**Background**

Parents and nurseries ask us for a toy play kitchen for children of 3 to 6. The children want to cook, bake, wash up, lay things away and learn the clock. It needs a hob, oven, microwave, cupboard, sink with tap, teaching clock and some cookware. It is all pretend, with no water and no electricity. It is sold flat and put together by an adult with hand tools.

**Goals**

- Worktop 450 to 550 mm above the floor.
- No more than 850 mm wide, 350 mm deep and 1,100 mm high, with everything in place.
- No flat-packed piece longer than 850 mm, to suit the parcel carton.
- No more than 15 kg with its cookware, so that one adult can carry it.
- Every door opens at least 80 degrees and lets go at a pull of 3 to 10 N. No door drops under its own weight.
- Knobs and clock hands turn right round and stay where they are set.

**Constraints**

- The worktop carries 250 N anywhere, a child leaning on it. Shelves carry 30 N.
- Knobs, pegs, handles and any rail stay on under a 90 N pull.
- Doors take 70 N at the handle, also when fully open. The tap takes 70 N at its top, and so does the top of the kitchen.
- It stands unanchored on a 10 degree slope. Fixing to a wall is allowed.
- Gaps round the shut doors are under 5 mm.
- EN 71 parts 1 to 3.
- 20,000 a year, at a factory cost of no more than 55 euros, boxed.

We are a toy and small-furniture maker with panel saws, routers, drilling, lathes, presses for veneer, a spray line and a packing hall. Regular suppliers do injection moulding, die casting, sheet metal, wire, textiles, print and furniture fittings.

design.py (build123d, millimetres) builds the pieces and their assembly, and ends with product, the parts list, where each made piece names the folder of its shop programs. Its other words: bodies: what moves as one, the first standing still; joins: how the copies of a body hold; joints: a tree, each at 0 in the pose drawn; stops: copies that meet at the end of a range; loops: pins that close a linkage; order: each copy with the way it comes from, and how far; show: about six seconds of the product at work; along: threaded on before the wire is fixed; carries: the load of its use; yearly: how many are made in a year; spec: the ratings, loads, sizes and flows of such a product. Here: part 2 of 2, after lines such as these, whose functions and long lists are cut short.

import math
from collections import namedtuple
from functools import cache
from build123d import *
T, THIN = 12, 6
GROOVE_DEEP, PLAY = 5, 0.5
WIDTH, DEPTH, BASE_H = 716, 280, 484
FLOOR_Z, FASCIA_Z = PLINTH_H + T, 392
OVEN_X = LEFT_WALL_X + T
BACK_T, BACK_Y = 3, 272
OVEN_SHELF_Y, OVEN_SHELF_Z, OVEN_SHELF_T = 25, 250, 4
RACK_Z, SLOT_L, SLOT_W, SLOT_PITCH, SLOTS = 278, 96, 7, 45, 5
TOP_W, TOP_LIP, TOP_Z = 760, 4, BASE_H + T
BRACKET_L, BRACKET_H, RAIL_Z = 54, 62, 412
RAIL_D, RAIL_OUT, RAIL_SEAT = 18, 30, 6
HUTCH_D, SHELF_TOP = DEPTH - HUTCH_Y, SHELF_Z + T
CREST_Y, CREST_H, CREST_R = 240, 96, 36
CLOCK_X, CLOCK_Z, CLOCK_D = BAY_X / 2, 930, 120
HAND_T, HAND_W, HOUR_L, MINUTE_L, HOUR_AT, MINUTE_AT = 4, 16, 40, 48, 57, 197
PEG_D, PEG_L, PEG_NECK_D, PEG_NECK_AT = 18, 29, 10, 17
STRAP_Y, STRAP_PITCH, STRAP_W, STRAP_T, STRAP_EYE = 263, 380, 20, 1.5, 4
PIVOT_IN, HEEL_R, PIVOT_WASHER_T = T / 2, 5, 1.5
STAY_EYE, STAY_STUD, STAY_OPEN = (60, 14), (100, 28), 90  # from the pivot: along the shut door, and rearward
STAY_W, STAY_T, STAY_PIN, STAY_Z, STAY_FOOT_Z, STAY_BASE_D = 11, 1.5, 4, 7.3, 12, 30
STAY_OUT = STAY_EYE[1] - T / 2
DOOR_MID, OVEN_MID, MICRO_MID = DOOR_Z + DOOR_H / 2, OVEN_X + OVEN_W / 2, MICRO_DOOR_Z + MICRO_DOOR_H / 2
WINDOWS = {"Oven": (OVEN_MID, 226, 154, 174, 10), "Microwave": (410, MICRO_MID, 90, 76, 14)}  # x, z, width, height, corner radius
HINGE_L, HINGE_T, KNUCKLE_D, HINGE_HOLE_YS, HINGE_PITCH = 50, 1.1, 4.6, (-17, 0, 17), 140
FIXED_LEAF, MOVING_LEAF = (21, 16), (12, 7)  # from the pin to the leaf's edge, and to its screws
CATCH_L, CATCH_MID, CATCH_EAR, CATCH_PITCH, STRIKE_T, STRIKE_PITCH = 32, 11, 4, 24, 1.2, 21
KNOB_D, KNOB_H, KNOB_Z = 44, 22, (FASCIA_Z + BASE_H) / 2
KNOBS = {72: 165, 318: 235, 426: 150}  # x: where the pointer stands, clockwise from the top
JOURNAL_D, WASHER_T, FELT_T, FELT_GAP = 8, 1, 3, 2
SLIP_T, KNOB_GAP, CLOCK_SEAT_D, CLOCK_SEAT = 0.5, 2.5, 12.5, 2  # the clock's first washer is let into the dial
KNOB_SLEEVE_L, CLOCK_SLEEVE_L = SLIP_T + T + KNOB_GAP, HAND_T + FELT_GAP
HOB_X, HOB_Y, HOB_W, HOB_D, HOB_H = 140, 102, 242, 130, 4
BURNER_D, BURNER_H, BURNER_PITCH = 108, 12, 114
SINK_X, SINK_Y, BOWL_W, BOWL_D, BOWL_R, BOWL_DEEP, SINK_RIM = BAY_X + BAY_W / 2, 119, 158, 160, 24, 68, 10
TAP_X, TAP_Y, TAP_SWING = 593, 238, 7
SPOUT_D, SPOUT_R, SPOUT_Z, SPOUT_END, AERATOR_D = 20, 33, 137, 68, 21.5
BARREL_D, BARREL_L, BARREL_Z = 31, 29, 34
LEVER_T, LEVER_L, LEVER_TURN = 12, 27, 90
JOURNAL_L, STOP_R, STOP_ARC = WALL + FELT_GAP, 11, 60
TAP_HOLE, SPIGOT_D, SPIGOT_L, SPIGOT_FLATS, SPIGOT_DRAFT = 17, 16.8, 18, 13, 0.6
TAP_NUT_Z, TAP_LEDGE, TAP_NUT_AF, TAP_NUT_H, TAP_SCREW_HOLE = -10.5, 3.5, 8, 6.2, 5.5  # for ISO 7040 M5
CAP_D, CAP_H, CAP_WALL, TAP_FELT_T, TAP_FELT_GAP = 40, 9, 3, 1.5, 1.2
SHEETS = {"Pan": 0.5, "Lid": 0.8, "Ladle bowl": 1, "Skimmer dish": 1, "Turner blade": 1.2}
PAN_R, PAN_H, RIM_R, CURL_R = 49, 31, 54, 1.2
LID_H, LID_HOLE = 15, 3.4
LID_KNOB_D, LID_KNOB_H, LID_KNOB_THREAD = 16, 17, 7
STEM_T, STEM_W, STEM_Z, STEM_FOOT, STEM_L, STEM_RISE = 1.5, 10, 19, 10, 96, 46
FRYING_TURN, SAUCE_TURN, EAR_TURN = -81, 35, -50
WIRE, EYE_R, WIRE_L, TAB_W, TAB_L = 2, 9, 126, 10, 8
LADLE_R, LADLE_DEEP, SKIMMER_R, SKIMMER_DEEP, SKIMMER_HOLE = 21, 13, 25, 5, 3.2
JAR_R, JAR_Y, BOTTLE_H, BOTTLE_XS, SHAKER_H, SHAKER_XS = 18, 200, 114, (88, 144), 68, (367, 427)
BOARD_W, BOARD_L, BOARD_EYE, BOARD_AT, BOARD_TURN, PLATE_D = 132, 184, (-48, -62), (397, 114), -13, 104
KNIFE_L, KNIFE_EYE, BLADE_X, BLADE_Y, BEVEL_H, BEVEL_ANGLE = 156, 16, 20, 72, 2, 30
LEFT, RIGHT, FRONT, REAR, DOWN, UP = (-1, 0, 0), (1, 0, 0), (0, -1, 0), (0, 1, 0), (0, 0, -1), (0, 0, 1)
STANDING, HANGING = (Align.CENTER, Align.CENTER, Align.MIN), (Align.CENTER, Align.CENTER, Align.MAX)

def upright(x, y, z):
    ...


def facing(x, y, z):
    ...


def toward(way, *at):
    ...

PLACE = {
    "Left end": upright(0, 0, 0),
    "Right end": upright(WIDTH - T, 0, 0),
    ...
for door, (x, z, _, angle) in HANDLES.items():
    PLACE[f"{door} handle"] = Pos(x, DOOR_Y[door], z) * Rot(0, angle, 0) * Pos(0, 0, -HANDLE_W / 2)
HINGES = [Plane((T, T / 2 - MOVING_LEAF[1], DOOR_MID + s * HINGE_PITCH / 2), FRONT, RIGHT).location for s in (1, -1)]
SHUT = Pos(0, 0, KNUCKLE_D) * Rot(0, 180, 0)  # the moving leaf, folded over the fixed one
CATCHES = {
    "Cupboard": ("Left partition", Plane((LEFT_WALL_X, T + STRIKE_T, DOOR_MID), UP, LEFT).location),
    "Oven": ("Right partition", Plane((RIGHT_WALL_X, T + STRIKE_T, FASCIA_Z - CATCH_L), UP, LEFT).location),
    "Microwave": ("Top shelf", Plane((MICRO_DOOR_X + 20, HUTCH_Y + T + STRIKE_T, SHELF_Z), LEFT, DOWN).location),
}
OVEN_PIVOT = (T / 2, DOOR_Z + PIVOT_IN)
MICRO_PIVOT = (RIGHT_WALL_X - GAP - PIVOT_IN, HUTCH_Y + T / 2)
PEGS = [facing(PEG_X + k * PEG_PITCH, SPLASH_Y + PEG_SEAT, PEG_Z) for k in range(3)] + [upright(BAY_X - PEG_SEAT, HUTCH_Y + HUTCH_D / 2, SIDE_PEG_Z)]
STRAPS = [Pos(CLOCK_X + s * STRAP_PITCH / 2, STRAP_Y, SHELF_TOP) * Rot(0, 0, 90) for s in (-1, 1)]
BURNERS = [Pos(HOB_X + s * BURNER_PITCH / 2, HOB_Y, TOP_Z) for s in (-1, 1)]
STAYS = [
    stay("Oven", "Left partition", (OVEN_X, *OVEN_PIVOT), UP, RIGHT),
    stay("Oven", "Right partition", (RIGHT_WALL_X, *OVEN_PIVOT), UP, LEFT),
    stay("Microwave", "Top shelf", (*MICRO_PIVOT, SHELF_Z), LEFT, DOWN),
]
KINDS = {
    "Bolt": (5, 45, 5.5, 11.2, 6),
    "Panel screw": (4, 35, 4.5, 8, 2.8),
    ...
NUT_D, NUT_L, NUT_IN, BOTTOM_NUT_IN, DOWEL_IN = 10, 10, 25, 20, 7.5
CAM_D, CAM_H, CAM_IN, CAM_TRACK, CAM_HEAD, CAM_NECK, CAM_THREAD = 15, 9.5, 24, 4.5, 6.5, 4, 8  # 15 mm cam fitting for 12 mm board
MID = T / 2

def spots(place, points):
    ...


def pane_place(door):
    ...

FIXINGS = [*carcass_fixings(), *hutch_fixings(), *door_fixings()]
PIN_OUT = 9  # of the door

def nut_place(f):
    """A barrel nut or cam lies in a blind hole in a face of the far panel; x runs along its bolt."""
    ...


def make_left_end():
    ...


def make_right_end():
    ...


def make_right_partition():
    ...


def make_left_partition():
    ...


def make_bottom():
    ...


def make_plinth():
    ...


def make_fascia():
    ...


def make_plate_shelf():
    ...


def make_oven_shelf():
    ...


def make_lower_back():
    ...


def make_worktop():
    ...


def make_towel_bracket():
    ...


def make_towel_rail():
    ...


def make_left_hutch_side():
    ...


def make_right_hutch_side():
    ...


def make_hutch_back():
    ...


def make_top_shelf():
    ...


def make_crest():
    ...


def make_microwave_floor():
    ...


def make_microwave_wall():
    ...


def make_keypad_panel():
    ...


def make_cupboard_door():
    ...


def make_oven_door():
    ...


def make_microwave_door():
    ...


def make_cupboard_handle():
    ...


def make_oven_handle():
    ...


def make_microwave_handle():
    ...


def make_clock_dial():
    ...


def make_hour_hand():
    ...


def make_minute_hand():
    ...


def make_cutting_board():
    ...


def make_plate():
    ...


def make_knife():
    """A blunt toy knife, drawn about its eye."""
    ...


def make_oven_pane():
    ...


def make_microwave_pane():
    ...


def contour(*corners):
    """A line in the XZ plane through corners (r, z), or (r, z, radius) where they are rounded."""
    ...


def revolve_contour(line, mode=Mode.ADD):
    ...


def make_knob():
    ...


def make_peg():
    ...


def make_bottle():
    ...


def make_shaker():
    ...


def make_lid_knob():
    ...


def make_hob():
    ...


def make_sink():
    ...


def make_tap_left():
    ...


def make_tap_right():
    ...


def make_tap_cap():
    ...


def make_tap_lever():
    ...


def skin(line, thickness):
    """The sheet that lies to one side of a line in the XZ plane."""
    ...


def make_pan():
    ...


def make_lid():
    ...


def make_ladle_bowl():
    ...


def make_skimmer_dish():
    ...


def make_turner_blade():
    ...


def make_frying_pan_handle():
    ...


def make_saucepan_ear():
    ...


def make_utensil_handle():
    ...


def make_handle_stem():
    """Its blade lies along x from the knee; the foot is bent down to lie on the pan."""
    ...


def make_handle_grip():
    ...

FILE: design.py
# ---- Bought parts ----
def make_screw(d, length, head_d, head_h=0, point=True):
    """Countersunk, or with a pan head of that height."""
    neck = (d - head_d) / 2
    head = [(0, head_h), (head_d / 2, head_h, head_h / 2), (head_d / 2, 0), (d / 2, 0)] if head_h else [(0, 0), (head_d / 2, 0), (d / 2, neck)]
    with BuildPart() as screw:
        revolve_contour(contour(*head, (d / 2, (d if point else 0.1 * d) - length), (0.1 * d if point else 0.4 * d, -length)))
        with BuildSketch(Plane.XY.offset(head_h)):
            if head_h or point:
                Rectangle(0.5 * head_d, 0.2 * d)
                Rectangle(0.2 * d, 0.5 * head_d)
            else:
                RegularPolygon(0.3 * d, 6, major_radius=False)
        extrude(amount=-0.4 * d, mode=Mode.SUBTRACT)
    return screw.part


def make_washer(bore, outside, t):
    with BuildPart() as washer:
        with BuildSketch():
            Circle(outside / 2)
            Circle(bore / 2, mode=Mode.SUBTRACT)
        extrude(amount=t)
    return washer.part

def make_dowel():
    d, length = KINDS["Dowel"][:2]
    with BuildPart() as dowel:
        Cylinder(d / 2, length, align=STANDING)
        chamfer(edges().filter_by(GeomType.CIRCLE), 1)
    return dowel.part


def make_pivot_pin():
    d, length = KINDS["Pivot pin"][:2]
    with BuildPart() as pin:
        Cylinder(d / 2, length, align=STANDING)
        chamfer(edges().filter_by(GeomType.CIRCLE), 0.5)
        with BuildSketch(Plane.XY.offset(length)):  # the ridges beside its grooves stand 5.25 across and bite in the door
            with PolarLocations(d / 2, 3):
                RegularPolygon(0.5, 4)
        extrude(amount=-length / 2, mode=Mode.SUBTRACT)
    return pin.part


def make_barrel_nut():
    with BuildPart() as nut:
        Cylinder(NUT_D / 2, NUT_L, align=HANGING)
        chamfer(edges().filter_by(GeomType.CIRCLE), 0.5)
        with Locations(Location((0, 0, -MID), (0, 90, 0))):
            Hole(KINDS["Bolt"][0] / 2)
        Box(NUT_D, 1.5, 3, mode=Mode.SUBTRACT)
    return nut.part


def make_cam():
    """Its mouth lies at +x; half a turn takes the bolt's neck along the slot."""
    with BuildPart() as cam:
        Cylinder(CAM_D / 2 - 0.05, CAM_H, align=HANGING)
        with BuildSketch(Plane.XY.offset(CAM_HEAD / 2 + 0.3 - MID)):
            Circle(CAM_TRACK)
            Rectangle(CAM_D, CAM_HEAD + 0.6, align=(Align.MIN, Align.CENTER))
        extrude(amount=-CAM_H, mode=Mode.SUBTRACT)
        with BuildSketch(Plane.XZ):
            with Locations((CAM_D * 3 / 8, -MID)):
                Rectangle(CAM_D / 2, CAM_NECK + 0.4)
        revolve(axis=Axis.Z, revolution_arc=225, mode=Mode.SUBTRACT)
        Box(7.5, 1.3, 3, mode=Mode.SUBTRACT)
        Box(1.3, 7.5, 3, mode=Mode.SUBTRACT)
    return cam.part


def make_cam_bolt():
    under, thread, shank = CAM_IN - 3.8, KINDS["Cam"][0] / 2, KINDS["Cam"][4] / 2 - 0.1  # the cam pulls under the head
    top = under + 2.5
    with BuildPart() as bolt:
        revolve_contour(contour((0, top), (CAM_HEAD / 2, top, 1), (CAM_HEAD / 2, under), (CAM_NECK / 2, under), (CAM_NECK / 2, under - 4),
                                (shank, under - 5), (shank, 0), (thread, 0), (thread, 1 - CAM_THREAD), (thread - 1, -CAM_THREAD)))
        with Locations((0, 0, top)):
            Box(4, 1, 3, mode=Mode.SUBTRACT)
            Box(1, 4, 3, mode=Mode.SUBTRACT)
    return bolt.part


def make_lock_nut(d, flats, hexagon_h, height):
    with BuildPart() as nut:
        with BuildSketch():
            RegularPolygon(flats / 2, 6, major_radius=False)
        extrude(amount=hexagon_h)
        Cylinder(flats / 2 - 0.2, height, align=STANDING)
        Hole(d / 2)
    return nut.part


def make_hinge_leaf(side):
    """The fixed leaf (-1) has three knuckles and the pin, the moving one (1) two."""
    reach, screws = FIXED_LEAF if side < 0 else MOVING_LEAF
    pitch, leaf_w = HINGE_L / 5, reach - KNUCKLE_D / 2 - 0.2
    with BuildPart() as leaf:
        with Locations((side * (reach - leaf_w / 2), 0, HINGE_T / 2)):
            Box(leaf_w, HINGE_L, HINGE_T)
        for k in (-2, 0, 2) if side < 0 else (-1, 1):
            with Locations((side * (KNUCKLE_D / 4 + 0.1), k * pitch, HINGE_T / 2)):
                Box(KNUCKLE_D / 2 + 0.2, pitch - 0.1, HINGE_T)
            with Locations(facing(0, k * pitch, KNUCKLE_D / 2)):
                Cylinder(KNUCKLE_D / 2, pitch - 0.1)
        with Locations(facing(0, 0, KNUCKLE_D / 2)):
            Cylinder(1.2 if side < 0 else 1.23, HINGE_L, mode=Mode.ADD if side < 0 else Mode.SUBTRACT)
        with Locations([(side * screws, y, HINGE_T) for y in HINGE_HOLE_YS]):
            CounterSinkHole(1.65, 2.75, counter_sink_angle=90)
    return leaf.part


def make_catch():
    with BuildPart() as catch:
        with Locations((0, 7, 0)):
            Box(CATCH_L, 12.4, CATCH_EAR, align=STANDING)
            fillet(edges().filter_by(Axis.Z), 3)
            Box(15, 12.4, CATCH_MID + 6, align=STANDING)
        with BuildSketch():  # slots, by which it is set to meet the strike
            with Locations((0, 7)), GridLocations(CATCH_PITCH, 0, 2, 1):
                SlotOverall(6, 3.9, rotation=90)
        extrude(amount=CATCH_EAR, mode=Mode.SUBTRACT)
        with Locations([(0, 0, CATCH_MID + z) for z in (-3.5, 3.5)]):  # pole plates; they float in the housing
            Box(11, 2, 1.5, align=(Align.CENTER, Align.MIN, Align.CENTER))
    return catch.part


def make_strike():
    with BuildPart() as strike:
        with BuildSketch(Plane(facing(0, 0, CATCH_MID))):
            RectangleRounded(30, 12, 2)
        extrude(amount=STRIKE_T)
        with Locations([toward(REAR, s * STRIKE_PITCH / 2, 0, CATCH_MID) for s in (-1, 1)]):
            CounterSinkHole(1.7, 2.7, counter_sink_angle=90)
    return strike.part


def make_stay_bracket():
    """Drawn about the rivet that carries the arm; its foot is drilled like a strike."""
    with BuildPart() as bracket:
        add(Pos(0, STRIKE_T - STAY_OUT, STAY_FOOT_Z - CATCH_MID) * make_strike())
        with BuildSketch(Plane.XY.offset(STAY_Z - 0.1)):
            Circle(STAY_W / 2)
            Rectangle(STAY_W, STAY_OUT, align=(Align.CENTER, Align.MAX))
        extrude(amount=-STRIKE_T)
        with Locations((0, 0, STAY_Z - 0.1)):
            Cylinder(STAY_PIN / 2, STAY_T + 0.2, align=STANDING)
        with Locations((0, 0, STAY_Z + STAY_T + 0.1)):
            Cylinder(STAY_PIN - 0.5, 1, align=STANDING)
    return bracket.part


def make_stay_arm():
    """The far end of its slot meets the stud when the door is open."""
    shut, full = [(Vector(STAY_STUD) - Vector(STAY_EYE).rotate(Axis.Z, -angle)).length for angle in (0, STAY_OPEN)]
    with BuildPart() as arm:
        with BuildSketch(Plane.XY.offset(STAY_Z)):
            SlotCenterPoint((full / 2 + 1, 0), (0, 0), STAY_W)
            Circle(STAY_PIN / 2 + 0.05, mode=Mode.SUBTRACT)
            SlotCenterPoint(((shut + full) / 2 - 1, 0), (full - 0.1, 0), STAY_PIN + 0.2, mode=Mode.SUBTRACT)
        extrude(amount=STAY_T)
    return arm.part


def make_stay_stud():
    """The spring washer in its head presses the arm on the post."""
    top, r = STAY_Z + STAY_T, STAY_W / 2
    with BuildPart() as stud:
        revolve_contour(contour((0, top + 2), (r, top + 2, 1), (r, top), (STAY_PIN / 2, top), (STAY_PIN / 2, STAY_Z), (r, STAY_Z),
                                (r, STRIKE_T), (STAY_BASE_D / 2, STRIKE_T), (STAY_BASE_D / 2, 0)))
        with Locations((0, 0, STRIKE_T)), GridLocations(0, STRIKE_PITCH, 1, 2):
            CounterSinkHole(1.7, 2.7, counter_sink_angle=90)
    return stud.part


def make_wall_strap():
    """It lies on the top shelf behind the crest, and turns up the wall."""
    wall = DEPTH + 4 - STRAP_Y
    with BuildPart() as strap:
        extrude(skin(contour((0, 0), (wall, 0, 5), (wall, 70)), STRAP_T), STRAP_W / 2, both=True)
        Cylinder(STRAP_W / 2, STRAP_EYE, align=STANDING)
        Hole(2)
        with Locations(upright(wall, 0, 58)):
            Hole(2.25, STRAP_T)
    return strap.part


# ---- Where the small pieces stand ----
def of(kind):
    return [f for f in FIXINGS if f.kind == kind]


def heads(kind):
    return [f.place * Pos(0, 0, f.grip) for f in of(kind)]


CLOCK = facing(CLOCK_X, CREST_Y - T, CLOCK_Z)
HANDS = [CLOCK * Pos(0, 0, WASHER_T - CLOCK_SEAT + k * (CLOCK_SLEEVE_L + WASHER_T)) for k in (0, 1)]  # the foot of each hand's sleeve
KNOB_SEATS = [facing(x, 0, KNOB_Z) for x in KNOBS]
TAP = Pos(TAP_X, TAP_Y, TOP_Z) * Rot(0, 0, TAP_SWING)
CAP = TAP * Pos(0, 0, -T - TAP_FELT_GAP) * Rot(180, 0, 0)
LEVER = TAP * upright(BARREL_L, 0, BARREL_Z)
FRYING_PAN, SAUCEPAN = [burner * Pos(0, 0, BURNER_H) for burner in BURNERS]
LID = SAUCEPAN * Pos(0, 0, PAN_H)
STEM = SAUCEPAN * Rot(0, 0, SAUCE_TURN) * Pos(PAN_R + STEM_T, 0, STEM_Z) * Rot(0, -STEM_RISE, 0)
EYES = [peg * Pos(0, (PEG_NECK_D + WIRE) / 2 - EYE_R, PEG_NECK_AT) for peg in PEGS[:3]]
TABS = [eye * Pos(0, EYE_R - WIRE_L, -WIRE / 2) for eye in EYES]
PLATE_RISE = math.sqrt((PLATE_D / 2) ** 2 - (SLOT_L / 2 - 0.44) ** 2)

if __name__ == "__main__":
    pan, peg, knob, bottle, shaker, bracket = make_pan(), make_peg(), make_knob(), make_bottle(), make_shaker(), make_towel_bracket()
    wire, catch, strike, fixed_leaf, moving_leaf = make_utensil_handle(), make_catch(), make_strike(), make_hinge_leaf(-1), make_hinge_leaf(1)
    bolt, nut, dowel, pin = make_screw(*KINDS["Bolt"][:2], 11.2, point=False), make_barrel_nut(), make_dowel(), make_pivot_pin()
    screw = {kind: make_screw(d, length, 2 * d) for kind, (d, length, *_) in KINDS.items() if kind in ("Panel screw", "Handle screw", "Hinge screw", "Edge screw")}
    screw |= {kind: make_screw(d, length, 1.9 * d, 0.83 * d) for kind, (d, length, *_) in KINDS.items() if kind in ("Small screw", "Fitting screw", "Pan-head screw", "Knob screw")}
    washer, nylon, pivot_washer = make_washer(4.3, 12, WASHER_T), make_washer(8.4, 16, SLIP_T), make_washer(5.3, 10, PIVOT_WASHER_T)
    cam, cam_bolt, strap, stay_bracket, stay_arm, stay_stud = make_cam(), make_cam_bolt(), make_wall_strap(), make_stay_bracket(), make_stay_arm(), make_stay_stud()
    knob_sleeve, clock_sleeve = make_washer(4.3, JOURNAL_D, KNOB_SLEEVE_L), make_washer(4.3, JOURNAL_D, CLOCK_SLEEVE_L)
    felt = Pos(0, 0, (FELT_GAP - FELT_T) / 2) * make_washer(JOURNAL_D + 0.2, 12, FELT_T)  # at its free thickness
    assembly = Compound(children=[
        PLACE["Bottom"] * make_bottom(),  # Bottom-1
        PLACE["Left end"] * make_left_end(),  # Left end-1
        PLACE["Right end"] * make_right_end(),  # Right end-1
        PLACE["Left partition"] * make_left_partition(),  # Left partition-1
        PLACE["Right partition"] * make_right_partition(),  # Right partition-1
        PLACE["Plinth"] * make_plinth(),  # Plinth-1
        PLACE["Fascia"] * make_fascia(),  # Fascia-1
        PLACE["Plate shelf"] * make_plate_shelf(),  # Plate shelf-1
        Pos(OVEN_X - GROOVE_DEEP + PLAY, OVEN_SHELF_Y, OVEN_SHELF_Z - (OVEN_SHELF_T + PLAY) / 2) * make_oven_shelf(),  # Oven shelf-1

        facing(T - GROOVE_DEEP + PLAY, BACK_Y + BACK_T / 2, FLOOR_Z - GROOVE_DEEP) * make_lower_back(),  # Lower back-1
        PLACE["Worktop"] * make_worktop(),  # Worktop-1
        PLACE["Towel bracket"] * bracket,  # Towel bracket-1
        Pos(WIDTH, DEPTH - 2 * T, RAIL_Z) * Rot(-90, 0, 0) * bracket,  # Towel bracket-2
        facing(WIDTH + RAIL_OUT, DEPTH / 2, RAIL_Z) * make_towel_rail(),  # Towel rail-1
        PLACE["Left hutch side"] * make_left_hutch_side(),  # Left hutch side-1
        PLACE["Right hutch side"] * make_right_hutch_side(),  # Right hutch side-1
        PLACE["Hutch back"] * make_hutch_back(),  # Hutch back-1
        PLACE["Top shelf"] * make_top_shelf(),  # Top shelf-1
        PLACE["Crest"] * make_crest(),  # Crest-1
        PLACE["Microwave floor"] * make_microwave_floor(),  # Microwave floor-1
        PLACE["Microwave wall"] * make_microwave_wall(),  # Microwave wall-1
        PLACE["Keypad panel"] * make_keypad_panel(),  # Keypad panel-1
        PLACE["Cupboard door"] * make_cupboard_door(),  # Cupboard door-1
        PLACE["Oven door"] * make_oven_door(),  # Oven door-1
        PLACE["Microwave door"] * make_microwave_door(),  # Microwave door-1
        PLACE["Cupboard handle"] * make_cupboard_handle(),  # Cupboard handle-1
        PLACE["Oven handle"] * make_oven_handle(),  # Oven handle-1
        PLACE["Microwave handle"] * make_microwave_handle(),  # Microwave handle-1
        pane_place("Oven") * make_oven_pane(),  # Oven pane-1
        pane_place("Microwave") * make_microwave_pane(),  # Microwave pane-1
        *[seat * Pos(0, 0, SLIP_T) * Rot(0, 0, -turn) * knob for seat, turn in zip(KNOB_SEATS, KNOBS.values())],  # Knob
        PLACE["Clock dial"] * make_clock_dial(),  # Clock dial-1
        HANDS[0] * Pos(0, 0, FELT_GAP) * Rot(0, 0, -HOUR_AT) * make_hour_hand(),  # Hour hand-1
        HANDS[1] * Pos(0, 0, FELT_GAP) * Rot(0, 0, -MINUTE_AT) * make_minute_hand(),  # Minute hand-1
        *[place * peg for place in PEGS],  # Peg
        Pos(HOB_X, HOB_Y, TOP_Z) * make_hob(),  # Hob-1
        Pos(SINK_X, SINK_Y, TOP_Z) * make_sink(),  # Sink-1
        TAP * make_tap_left(),  # Tap left-1
        TAP * make_tap_right(),  # Tap right-1
        LEVER * make_tap_lever(),  # Tap lever-1
        CAP * make_tap_cap(),  # Tap cap-1
        *[place * pan for place in (FRYING_PAN, SAUCEPAN)],  # Pan
        FRYING_PAN * Rot(0, 0, FRYING_TURN) * make_frying_pan_handle(),  # Frying pan handle-1
        SAUCEPAN * Rot(0, 0, EAR_TURN) * make_saucepan_ear(),  # Saucepan ear-1
        STEM * make_handle_stem(),  # Handle stem-1
        STEM * make_handle_grip(),  # Handle grip-1
        LID * make_lid(),  # Lid-1
        LID * Pos(0, 0, LID_H + SHEETS["Lid"]) * make_lid_knob(),  # Lid knob-1
        *[eye * wire for eye in EYES],  # Utensil handle
        TABS[0] * Pos(0, -LADLE_R, -SHEETS["Ladle bowl"]) * make_ladle_bowl(),  # Ladle bowl-1
        TABS[1] * Pos(0, -SKIMMER_R, -SHEETS["Skimmer dish"]) * make_skimmer_dish(),  # Skimmer dish-1
        TABS[2] * Pos(0, 0, -SHEETS["Turner blade"]) * make_turner_blade(),  # Turner blade-1
        Pos(BOTTLE_XS[0], JAR_Y, SHELF_TOP) * bottle,  # Blue bottle-1
        Pos(BOTTLE_XS[1], JAR_Y, SHELF_TOP) * bottle,  # Pink bottle-1
        *[Pos(x, JAR_Y, SHELF_TOP) * shaker for x in SHAKER_XS],  # Shaker
        Pos(*BOARD_AT, TOP_Z) * Rot(0, 0, BOARD_TURN) * make_cutting_board(),  # Cutting board-1
        facing(SINK_X, DEPTH / 2 - 2 * SLOT_PITCH + THIN / 2, RACK_Z + T + PLATE_RISE) * make_plate(),  # Plate-1
        PEGS[3] * Pos(0, (PEG_NECK_D - KNIFE_EYE) / 2, PEG_NECK_AT - THIN / 2) * make_knife(),  # Knife-1
        *[hinge * fixed_leaf for hinge in HINGES],  # Hinge fixed leaf
        *[hinge * SHUT * moving_leaf for hinge in HINGES],  # Hinge moving leaf
        *[place * catch for _, place in CATCHES.values()],  # Catch
        *[place * strike for _, place in CATCHES.values()],  # Strike
        *[s.bracket * stay_bracket for s in STAYS],  # Stay bracket
        *[s.arm * stay_arm for s in STAYS],  # Stay arm
        *[s.stud * stay_stud for s in STAYS],  # Stay stud
        *[f.place * Rot(180, 0, 0) * cam_bolt for f in of("Cam")],  # Cam bolt
        *[nut_place(f) * Rot(0, 0, 180) * cam for f in of("Cam")],  # Cam
        *[place * bolt for place in heads("Bolt")],  # Bolt
        *[nut_place(f) * nut for f in of("Bolt")],  # Barrel nut
        *[place * Rot(180, 0, 0) * dowel for place in heads("Dowel")],  # Dowel
        *[f.place * Pos(0, 0, PIN_OUT) * Rot(180, 0, 0) * pin for f in of("Pivot pin")],  # Pivot pin
        *[f.place * pivot_washer for f in of("Pivot pin")],  # Pivot washer
        *[place * screw["Panel screw"] for place in heads("Panel screw")],  # Panel screw
        *[place * screw["Handle screw"] for place in heads("Handle screw")],  # Handle screw
        *[place * screw["Hinge screw"] for place in heads("Hinge screw")],  # Hinge screw
        *[place * screw["Edge screw"] for place in heads("Edge screw")],  # Edge screw
        *[place * screw["Small screw"] for place in heads("Small screw")],  # Small screw
        *[place * screw["Fitting screw"] for place in heads("Fitting screw")],  # Fitting screw
        *[place * screw["Pan-head screw"] for place in heads("Pan-head screw")],  # Pan-head screw
        *[place * Pos(0, 0, SLIP_T) * Rot(180, 0, 0) * knob_sleeve for place in KNOB_SEATS],  # Knob sleeve
        *[place * nylon for place in KNOB_SEATS],  # Knob slip washer
        *[place * Pos(0, 0, (KNOB_GAP - FELT_GAP) / 2) * felt for place in heads("Knob screw")],  # Knob felt
        *[place * Pos(0, 0, KNOB_GAP) * washer for place in heads("Knob screw")],  # Knob washer
        *[place * Pos(0, 0, KNOB_GAP + WASHER_T) * screw["Knob screw"] for place in heads("Knob screw")],  # Knob screw
        *[place * clock_sleeve for place in HANDS],  # Clock sleeve
        *[place * felt for place in HANDS],  # Clock felt
        *[place * washer for place in [hand * Pos(0, 0, CLOCK_SLEEVE_L) for hand in HANDS] + [CLOCK * Pos(0, 0, z) for z in (-2 * T - WASHER_T, -CLOCK_SEAT)]],  # Clock washer
        HANDS[1] * Pos(0, 0, CLOCK_SLEEVE_L + WASHER_T) * make_screw(4, 45, 8, 3.1, point=False),  # Clock screw-1
        CLOCK * Pos(0, 0, -2 * T - WASHER_T) * Rot(180, 0, 0) * make_lock_nut(4, 7, 3.2, 5),  # Clock nut-1
        LEVER * Pos(0, 0, -JOURNAL_L) * felt,  # Lever felt-1
        LEVER * Pos(0, 0, -JOURNAL_L - WASHER_T) * washer,  # Lever washer-1
        LEVER * Pos(0, 0, -JOURNAL_L - WASHER_T) * Rot(180, 0, 0) * make_screw(3.5, 13, 6.6, 2.9),  # Lever screw-1
        TAP * Pos(0, 0, TAP_NUT_Z) * make_lock_nut(5, TAP_NUT_AF, 4.7, TAP_NUT_H),  # Tap nut-1
        CAP * Pos(0, 0, -(TAP_FELT_GAP + TAP_FELT_T) / 2) * make_washer(TAP_HOLE, 24, TAP_FELT_T),  # Tap felt-1
        CAP * Pos(0, 0, CAP_H) * make_screw(5, 20, 9.5, 3.7, point=False),  # Tap screw-1
        LID * Pos(0, 0, LID_H) * Rot(180, 0, 0) * make_screw(3, 6, 5.6, 2.4, point=False),  # Lid screw-1
        *[place * strap for place in STRAPS],  # Wall strap
    ])


# ---- The product ----
WHITE, YELLOW, GREY, DARK = "#f4f5f1 paint", "#efe29a paint", "#c8cacc paint", "#7c7f7f paint"
STAINLESS, STEEL, TAP_GREY = "stainless steel 304", "polished stainless steel", "#93a3ae plastic"
MADE = [  # material, finish, pieces
    ("MDF", WHITE, "Bottom, Left partition, Right partition, Plate shelf, Left hutch side, "
                   "Right hutch side, Top shelf, Crest, Microwave floor, Microwave wall, Plate"),
    ("MDF", YELLOW, "Worktop, Fascia, Clock dial"),
    ("MDF", DARK, "Plinth, Towel bracket"),
    ("MDF", "#97a0a6 paint", "Keypad panel"),
    ("beech", "beech", "Cupboard handle, Oven handle, Microwave handle, Peg, Knife"),
    ("beech", WHITE, "Towel rail, Shaker"),
    ("beech", "#93a3b0 paint", "Knob"),
    ("beech", "#1ea5e6 paint", "Blue bottle"),
    ("beech", "#ecd3d8 paint", "Pink bottle"),
    ("plywood", GREY, "Cupboard door, Oven door, Microwave door"),  # pins and screws in their edges would split MDF
    ("plywood", WHITE, "Left end, Right end"),  # poplar, 450 kg/m3, to save mass
    ("plywood", WHITE, "Oven shelf, Lower back, Hutch back"),
    ("plywood", "#f58e6e paint", "Hour hand"),
    ("plywood", "#9fd0e2 paint", "Minute hand"),
    ("plywood", "maple", "Cutting board"),
    ("PET", "clear", "Oven pane, Microwave pane"),
    ("ABS", "#b4bdc5 plastic", "Hob"),
    ("ABS", TAP_GREY, "Tap left, Tap right, Tap lever, Tap cap"),
    ("PP", "#abd0ea plastic", "Sink"),
    ("PP", "#2e2c33 plastic", "Handle grip"),
    (STAINLESS, STEEL, "Pan, Lid, Frying pan handle, Saucepan ear, Handle stem, Utensil handle, Ladle bowl, Skimmer dish, Turner blade"),
    ("stainless steel 303", STEEL, "Lid knob"),
]
pieces = {name: {"folder": "bottle" if "bottle" in name else name.lower().replace(" ", "_"), "material": material, "finish": finish}
          for material, finish, names in MADE for name in names.split(", ")}
pieces["Lid knob"]["threads"] = [{"male": False, "d": 3, "pitch": 0.5, "from": [0, 0, 0], "to": [0, 0, LID_KNOB_THREAD]}]
pieces |= {name: {"bought": size} for name, size in {
    "Bolt": "ISO10642 M5x45", "Panel screw": "WOOD 4x35", "Handle screw": "WOOD 3.5x25", "Hinge screw": "WOOD 3x10", "Edge screw": "WOOD 3x16",
    "Small screw": "TAPPING 2.9x9.5", "Fitting screw": "TAPPING 3.5x13", "Lever screw": "TAPPING 3.5x13", "Pan-head screw": "TAPPING 3.5x19", "Knob screw": "TAPPING 4.2x32",
    "Clock screw": "ISO7045 M4x45", "Clock nut": "ISO10511 M4", "Lid screw": "ISO7045 M3x6", "Tap screw": "ISO7045 M5x20", "Tap nut": "ISO7040 M5"}.items()}
pieces["Bolt"]["finish"] = "zinc steel"
HINGE = {"bought": "butt hinge with unequal leaves 50 x 21 + 12 x 1.1, steel, 3 screws a leaf", "material": "mild steel", "finish": "zinc steel"}
STAY = {"bought": "slotted flap stay 136 x 11 with friction brake, 10 N, steel", "material": "mild steel", "finish": "zinc steel"}
CONNECTOR = "cam lock for board 12: cam 15 x 9.5, bolt 24 for a 7 mm hole, wood thread 5 x 8"  # the cam's spiral wedges under the bolt's head and locks itself
CATCH = "light magnetic catch 32 x 17, strike plate 30 x 12, 0.7 kg"
WASHER = {"bought": "large or penny washer ISO7093 M4, 12 x 1, zinc steel", "material": "mild steel", "finish": "zinc steel", "grams": 0.77}
FELT = {"bought": "soft felt washer 8.2 x 12 x 3", "material": "felt", "finish": "white felt", "grams": 0.05}
SLEEVE, NYLON = {"material": "aluminium 6061-T6", "finish": "aluminium"}, {"material": "PA6", "finish": "white nylon", "grams": 0.15}
pieces |= {f"{owner} {name}": part for owner in ("Knob", "Clock", "Lever") for name, part in (("washer", WASHER), ("felt", FELT))}
pieces |= {
    "Hinge fixed leaf": HINGE | {"grams": 12},
    "Hinge moving leaf": HINGE | {"grams": 6},
    "Catch": {"bought": CATCH, "material": "ABS", "finish": "white plastic", "grams": 7},
    "Strike": {"bought": CATCH, "material": "mild steel", "finish": "zinc steel", "grams": 3.2},
    "Stay bracket": STAY | {"grams": 5},
    "Stay arm": STAY | {"grams": 13},
    "Stay stud": STAY | {"grams": 12},
    "Cam": {"bought": CONNECTOR, "material": "zinc", "finish": "zinc", "grams": 5},
    "Cam bolt": {"bought": CONNECTOR, "material": "mild steel", "finish": "zinc steel", "grams": 6.5,
                 "threads": [{"male": True, "d": 5, "pitch": -2, "from": [0, 0, 0], "to": [0, 0, -CAM_THREAD]}]},
    "Barrel nut": {"bought": "cross dowel barrel nut M5, 10 x 10, thread 6 below the slotted end, steel", "material": "mild steel S235", "finish": "zinc steel", "grams": 5,
                   "threads": [{"male": False, "d": 5, "pitch": 0.8, "from": [-NUT_D / 2, 0, -MID], "to": [NUT_D / 2, 0, -MID]}]},
    "Dowel": {"bought": "beech furniture dowel 6 x 30", "material": "beech", "finish": "beech", "grams": 0.5},
    "Pivot pin": {"bought": "half-length grooved pin ISO 8741 5 x 30, steel", "material": "mild steel", "finish": "zinc steel", "grams": 4.5},
    "Pivot washer": NYLON | {"bought": "nylon spacing ring 5.3 x 10 x 1.5"},
    "Knob slip washer": NYLON | {"bought": "nylon shim washer 8.4 x 16 x 0.5"},
    "Knob sleeve": SLEEVE | {"bought": "aluminium round spacer M4 x 15, plain, outside 8", "grams": 1.4},
    "Clock sleeve": SLEEVE | {"bought": "aluminium distance sleeve 4.3 x 8 x 6", "grams": 0.6},
    "Tap felt": FELT | {"bought": "soft felt washer 17 x 24 x 1.5"},
    "Wall strap": {"bought": "anti-tip furniture strap 20 x 100, nylon, 400 N, sold with its wall screw and plug", "material": "PA6", "finish": "white plastic", "grams": 4.5},  # the owner screws its free end to the wall
}
NAMED = [(f"{kind}-{n}", f) for kind in KINDS for n, f in enumerate(of(kind), 1)]


def put(names, way=UP, travel=40):
    return {"put": [n if n[0] == "@" or n[-1].isdigit() else f"{n}-1" for n in names.split(", ")], "from": list(way), "travel": travel}


def each(name, count):
    return ", ".join(f"{name}-{n + 1}" for n in range(count))


def group(name, *steps):
    return {"group": name, "steps": list(steps)}


def prepare(far):
    """The steps that put a panel's dowels and pins in."""
    return [put(name, Plane(f.place).z_dir) for name, f in NAMED if f.far == far and f.kind in ("Dowel", "Pivot pin")]


def fasten(near, *far):
    """The step that drives the bolts or screws between pieces."""
    found = {name: f for name, f in NAMED if f.near == near and f.far in far and f.kind not in ("Dowel", "Pivot pin", "Cam")}
    first = next(iter(found.values()))
    return put(", ".join(found), Plane(first.place).z_dir, KINDS[first.kind][1] + 2)


def bolt_on(near, *far):
    """Each barrel nut goes in just before its bolt."""
    return [put(name.replace("Bolt", "Barrel nut"), f.face, 15) for name, f in NAMED if f.near == near and f.far in far and f.kind == "Bolt"] + [fasten(near, *far)]


def door_copies(door, n):
    own = [name for name, f in NAMED if f.far in (f"{door} door", f"{door} handle")]
    own += [f"Stay bracket-{k}" for k, s in enumerate(STAYS, 1) if s.door == f"{door} door"]
    return [f"{door} door-1", f"{door} handle-1", f"Strike-{n}", *own, *([f"{door} pane-1"] if door in WINDOWS else [])]


def door_steps(door, n):
    name = f"{door} door"
    steps = [put(name), put(f"{door} handle", FRONT), fasten(name, f"{door} handle"), put(f"Strike-{n}", REAR), fasten("Strike", name)]
    if door in WINDOWS:
        washers = [put(pin.replace("pin", "washer"), Plane(f.place).z_dir) for pin, f in NAMED if f.far == name and f.kind == "Pivot pin"]
        stays = [put(f"Stay bracket-{k}, Stay arm-{k}, Stay stud-{k}", REAR) for k, s in enumerate(STAYS, 1) if s.door == name]
        steps += [put(f"{door} pane", REAR), fasten("Pane", name), *prepare(name), *washers, *stays, fasten("Stay bracket", name)]
    return steps


def swung_open(copies, way):
    return {"aside": {name: way for name in copies}}


def hinge(name, moves, place, axis, on="frame", **more):
    return {"name": name, "type": "hinge", "on": on, "moves": moves, "at": list(place), "axis": list(axis), **more}


CUPBOARD = [*door_copies("Cupboard", 1), "Hinge moving leaf-1", "Hinge moving leaf-2"]
LOCK_CAMS = [put(name, f.face, 15) | {"turn": {"at": list(nut_place(f).position), "axis": list(f.face), "angle": 180}} for name, f in NAMED if f.kind == "Cam"]
CUPBOARD_OPEN = 188.5  # against the end panel
ORDER = [
    group("oven door", *door_steps("Oven", 2)),
    group("microwave door", *door_steps("Microwave", 3)),
    group("cupboard door", *door_steps("Cupboard", 1),
          put("Hinge fixed leaf-1, Hinge moving leaf-1", LEFT), put("Hinge fixed leaf-2, Hinge moving leaf-2", LEFT), fasten("Hinge", "Cupboard door") | swung_open(["Hinge fixed leaf-1", "Hinge fixed leaf-2"], [0, -20, 0])),
    group("left end", put("Left end"), put("@cupboard door", RIGHT), fasten("Hinge", "Left end") | swung_open(CUPBOARD, [25, -40, 0])),
    group("fascia", put("Fascia"), *[put(each(name, 3), FRONT) for name in ("Knob slip washer", "Knob")],
          *[put(each(name, 3), REAR) for name in ("Knob sleeve", "Knob felt", "Knob washer")], fasten("Fascia", "Knob"), *prepare("Fascia")),
    group("right partition", put("Right partition"), *prepare("Right partition"), put("Catch-2", LEFT), fasten("Catch", "Right partition"), put("Plate shelf", RIGHT), fasten("Right partition", "Plate shelf")),
    group("left partition", put("Left partition"), *prepare("Left partition"), put("Catch-1", LEFT), fasten("Catch", "Left partition")),
    group("plinth", put("Plinth"), *prepare("Plinth")),
    group("worktop", put("Worktop"), put("Hob"), fasten("Worktop", "Hob")),
    group("right end", put("Right end"), put("Towel bracket-1", RIGHT), put("Towel rail", REAR), put("Towel bracket-2", REAR), fasten("Right end", "Towel bracket")),
    group("crest", put("Crest"), put("Clock dial", FRONT), fasten("Crest", "Clock dial"),
          *[put(name, FRONT, 50) for name in ("Clock washer-4", "Clock sleeve-1", "Clock felt-1", "Hour hand", "Clock washer-1", "Clock sleeve-2", "Clock felt-2", "Minute hand", "Clock washer-2", "Clock screw")],
          put("Clock washer-3", REAR), put("Clock nut", REAR)),
    group("hutch back", put("Hutch back"), put("Peg-1, Peg-2, Peg-3", FRONT), fasten("Hutch back", "Peg")),
    group("right hutch side", put("Right hutch side"), put("Peg-4", RIGHT), fasten("Right hutch side", "Peg")),
    group("keypad", put("Keypad panel"), *prepare("Keypad panel")),

    group("hutch", put("Top shelf"), put("Catch-3", DOWN), fasten("Catch", "Top shelf"), put("Microwave wall", DOWN), fasten("Top shelf", "Microwave wall"),
          put("@crest"), fasten("Top shelf", "Crest"), put("@keypad", DOWN, 20), put("@microwave door", DOWN, 30), fasten("Stay stud", "Top shelf"),
          put("Microwave floor", DOWN), fasten("Microwave floor", "Microwave wall"),
          put("@hutch back", REAR, 60), fasten("Hutch back", "Microwave floor"), put("Left hutch side", LEFT), fasten("Left hutch side", "Top shelf"),
          put("@right hutch side", RIGHT), fasten("Right hutch side", "Top shelf", "Microwave floor"),
          put("Wall strap-1, Wall strap-2", REAR), fasten("Wall strap", "Top shelf")),

    group("tap", put("Tap right"), put("Tap lever", Plane(LEVER).z_dir),
          *[put(name, -Plane(LEVER).z_dir) for name in ("Lever felt", "Lever washer", "Lever screw", "Tap nut", "Tap left")]),
    group("frying pan", put("Pan-1"), put("Frying pan handle", FRONT)),
    group("long handle", put("Handle stem"), put("Handle grip", Plane(STEM).x_dir, 80)),
    group("saucepan", put("Pan-2"), put("Saucepan ear", Vector(RIGHT).rotate(Axis.Z, EAR_TURN)), put("@long handle", Vector(RIGHT).rotate(Axis.Z, SAUCE_TURN))),
    group("lid", put("Lid"), put("Lid knob"), put("Lid screw", DOWN)),
    *[group(head.split()[0].lower(), put(head), put(f"Utensil handle-{n}", FRONT)) for n, head in enumerate(("Ladle bowl", "Skimmer dish", "Turner blade"), 1)],
    put("Bottom"), *prepare("Bottom"), put("@right partition"), fasten("Bottom", "Right partition"),
    put("@right end", RIGHT), *bolt_on("Right end", "Bottom"), fasten("Right end", "Plate shelf"),
    put("@plinth", LEFT), fasten("Right end", "Plinth"), put("@fascia", LEFT), fasten("Right partition", "Fascia"),
    put("@oven door", LEFT), fasten("Stay stud", "Right partition"),
    put("@left partition", LEFT) | {"path": [[-15, 0, 0], [0, 300, 0]]}, fasten("Bottom", "Left partition"), fasten("Stay stud", "Left partition") | {"path": [[30, 0, 0], [0, 300, 0]]},
    put("@left end", LEFT, 240), *bolt_on("Left end", "Bottom"), fasten("Left end", "Plinth", "Fascia"), put("Oven shelf", REAR, 260), put("Lower back", UP, 410),
    put("@worktop"), *bolt_on("Worktop", "Left end", "Right partition", "Right end"),
    put(each("Cam bolt", 4), UP, 10), put("@hutch"), *LOCK_CAMS,
    put("Sink", FRONT) | {"path": [[0, 0, 75], [0, -220, 0]]}, put("@tap"), *[put(name, DOWN, 25) for name in ("Tap felt", "Tap cap", "Tap screw")],
    put("@frying pan"), put("@saucepan"), put("@lid"), put("Cutting board"), put("Plate", UP, 35), put("Blue bottle, Pink bottle, Shaker-1, Shaker-2"),
    *[{"put": [f"@{name}"], "path": [[0, 0, 3], [0, -60, 0]]} for name in ("ladle", "skimmer", "turner")], {"put": ["Knife-1"], "path": [[0, 0, 3], [30, 0, 0]]},
]

product = {
    "name": "Wooden play kitchen",
    "yearly": 20000,
    "pieces": pieces,
    "bodies": {
        "frame": ["Bottom-1"],
        "cupboard door": CUPBOARD,
        "oven door": door_copies("Oven", 2),
        "microwave door": door_copies("Microwave", 3),
        **{f"knob {n}": [f"Knob-{n}", f"Knob sleeve-{n}", f"Knob washer-{n}", f"Knob screw-{n}"] for n in (1, 2, 3)},
        **{f"stay {n}": [f"Stay arm-{n}"] for n in (1, 2, 3)},
        "hour hand": ["Hour hand-1"],
        "minute hand": ["Minute hand-1"],
        "tap": ["Tap left-1", "Tap right-1", "Tap nut-1", "Tap cap-1", "Tap screw-1"],
        "tap lever": ["Tap lever-1", "Lever screw-1", "Lever washer-1", "Lever felt-1"],
    },
    "joins": [
        *[[name, f"{f.far}-1", "press"] for name, f in NAMED if f.kind == "Pivot pin"],
        *[[name, f"{f.far}-1", "glue"] for name, f in NAMED if f.kind == "Dowel"],  # glued in the edge, dry in the face
        *[[f"Peg-{n}", "Hutch back-1", "glue"] for n in (1, 2, 3)], ["Peg-4", "Right hutch side-1", "glue"],  # so that no child twists one off its screw
        ["Lid screw-1", "Lid knob-1", "glue"],  # thread lock
        ["Tap left-1", "Tap right-1", "weld"],  # ultrasonic
        ["Frying pan handle-1", "Pan-1", "weld"], ["Saucepan ear-1", "Pan-2", "weld"], ["Handle stem-1", "Pan-2", "weld"],  # resistance welds; the electrodes press the stem's flat foot to the pan's curve
        ["Utensil handle-1", "Ladle bowl-1", "weld"], ["Utensil handle-2", "Skimmer dish-1", "weld"], ["Utensil handle-3", "Turner blade-1", "weld"],
        ["Handle grip-1", "Handle stem-1", "overmould"],
        *[[f"Utensil handle-{n}", f"Peg-{n}", "rests"] for n in (1, 2, 3)], ["Knife-1", "Peg-4", "rests"],
        ["Pan-1", "Hob-1", "rests"], ["Pan-2", "Hob-1", "rests"], ["Lid-1", "Pan-2", "rests"],
        ["Sink-1", "Worktop-1", "rests"], ["Cutting board-1", "Worktop-1", "rests"], ["Plate-1", "Plate shelf-1", "rests"],
        *[[name, "Top shelf-1", "rests"] for name in ("Blue bottle-1", "Pink bottle-1", "Shaker-1", "Shaker-2")],
    ],
    "joints": [
        hinge("cupboard", "cupboard door", spots(HINGES[0], [(0, 0, KNUCKLE_D / 2)])[0], DOWN, range=[0, CUPBOARD_OPEN], holds_by=["Strike-1", "Catch-1"]),
        hinge("oven", "oven door", (OVEN_MID, *OVEN_PIVOT), RIGHT, range=[0, STAY_OPEN], holds_by=["Stay arm-1", "Stay stud-1"]),  # two brakes hold 1 N m, the door weighs 0.75
        hinge("microwave", "microwave door", (*MICRO_PIVOT, MICRO_MID), UP, range=[0, STAY_OPEN], holds_by=["Strike-3", "Catch-3"]),
        *[hinge(f"stay {n}", f"stay {n}", (s.arm * Pos(0, 0, STAY_Z)).position, Plane(s.arm).z_dir, s.door.lower()) for n, s in enumerate(STAYS, 1)],
        *[hinge(f"knob {n}", f"knob {n}", seat.position, REAR, holds_by=[f"Knob felt-{n}", f"Knob washer-{n}"]) for n, seat in enumerate(KNOB_SEATS, 1)],
        hinge("hour", "hour hand", CLOCK.position, REAR, holds_by=["Clock felt-1", "Hour hand-1"]),
        hinge("minute", "minute hand", CLOCK.position, REAR, holds_by=["Clock felt-2", "Minute hand-1"]),
        hinge("tap", "tap", TAP.position, UP, holds_by=["Tap felt-1", "Tap cap-1"]),
        hinge("lever", "tap lever", LEVER.position, Plane(LEVER).z_dir, "tap", range=[0, LEVER_TURN], holds_by=["Lever felt-1", "Tap right-1"]),
    ],
    "loops": [{"between": [f"stay {n}", "frame"], "type": "slot", "at": list((s.stud * Pos(0, 0, STAY_Z)).position), "axis": list(Plane(s.arm).z_dir), "along": list(Plane(s.arm).x_dir)}
              for n, s in enumerate(STAYS, 1)],
    "stops": [
        *[{"joint": door.lower(), "at": 0, "between": [f"Strike-{n}", f"Catch-{n}"]} for n, door in enumerate(CATCHES, 1)],
        {"joint": "cupboard", "at": CUPBOARD_OPEN, "between": ["Cupboard door-1", "Left end-1"]},
        *[{"joint": s.door.split()[0].lower(), "at": STAY_OPEN, "between": [f"Stay arm-{n}", f"Stay stud-{n}"]} for n, s in enumerate(STAYS, 1)],
        *[{"joint": "lever", "at": at, "between": ["Tap lever-1", "Tap right-1"]} for at in (0, LEVER_TURN)],
    ],
    "order": ORDER,
    "show": [
        {"move": {"knob 1": 180, "knob 2": -120, "knob 3": 150, "minute": 360, "hour": 30}, "seconds": 1.5},
        {"move": {"oven": STAY_OPEN, "cupboard": 100, "microwave": STAY_OPEN}, "seconds": 2},
        {"move": {"tap": 40, "lever": 80}, "seconds": 1},
        {"move": {"oven": 0, "cupboard": 0, "microwave": 0, "tap": 0, "lever": 0}, "seconds": 1.5},
    ],
    "carries": [{"on": ["Worktop-1"], "newtons": 250}, *[{"on": [shelf], "newtons": 30} for shelf in ("Top shelf-1", "Plate shelf-1", "Oven shelf-1")]],
    "spec": {"size": [774, 307, 990], "loads": [  # a child's pull and push
        *[{"joint": door.lower(), "newtons": 70} for door in CATCHES],
        {"on": "Knob-1", "newtons": 90, "way": list(FRONT)}, {"on": "Peg-1", "newtons": 90, "way": list(DOWN)}, {"on": "Towel rail-1", "newtons": 90, "way": list(DOWN)},
        {"on": "Tap right-1", "newtons": 70, "way": list(LEFT), "at": list(spots(TAP, [(SPOUT_D / 2, -SPOUT_R, SPOUT_Z + SPOUT_R)])[0])}]},
}
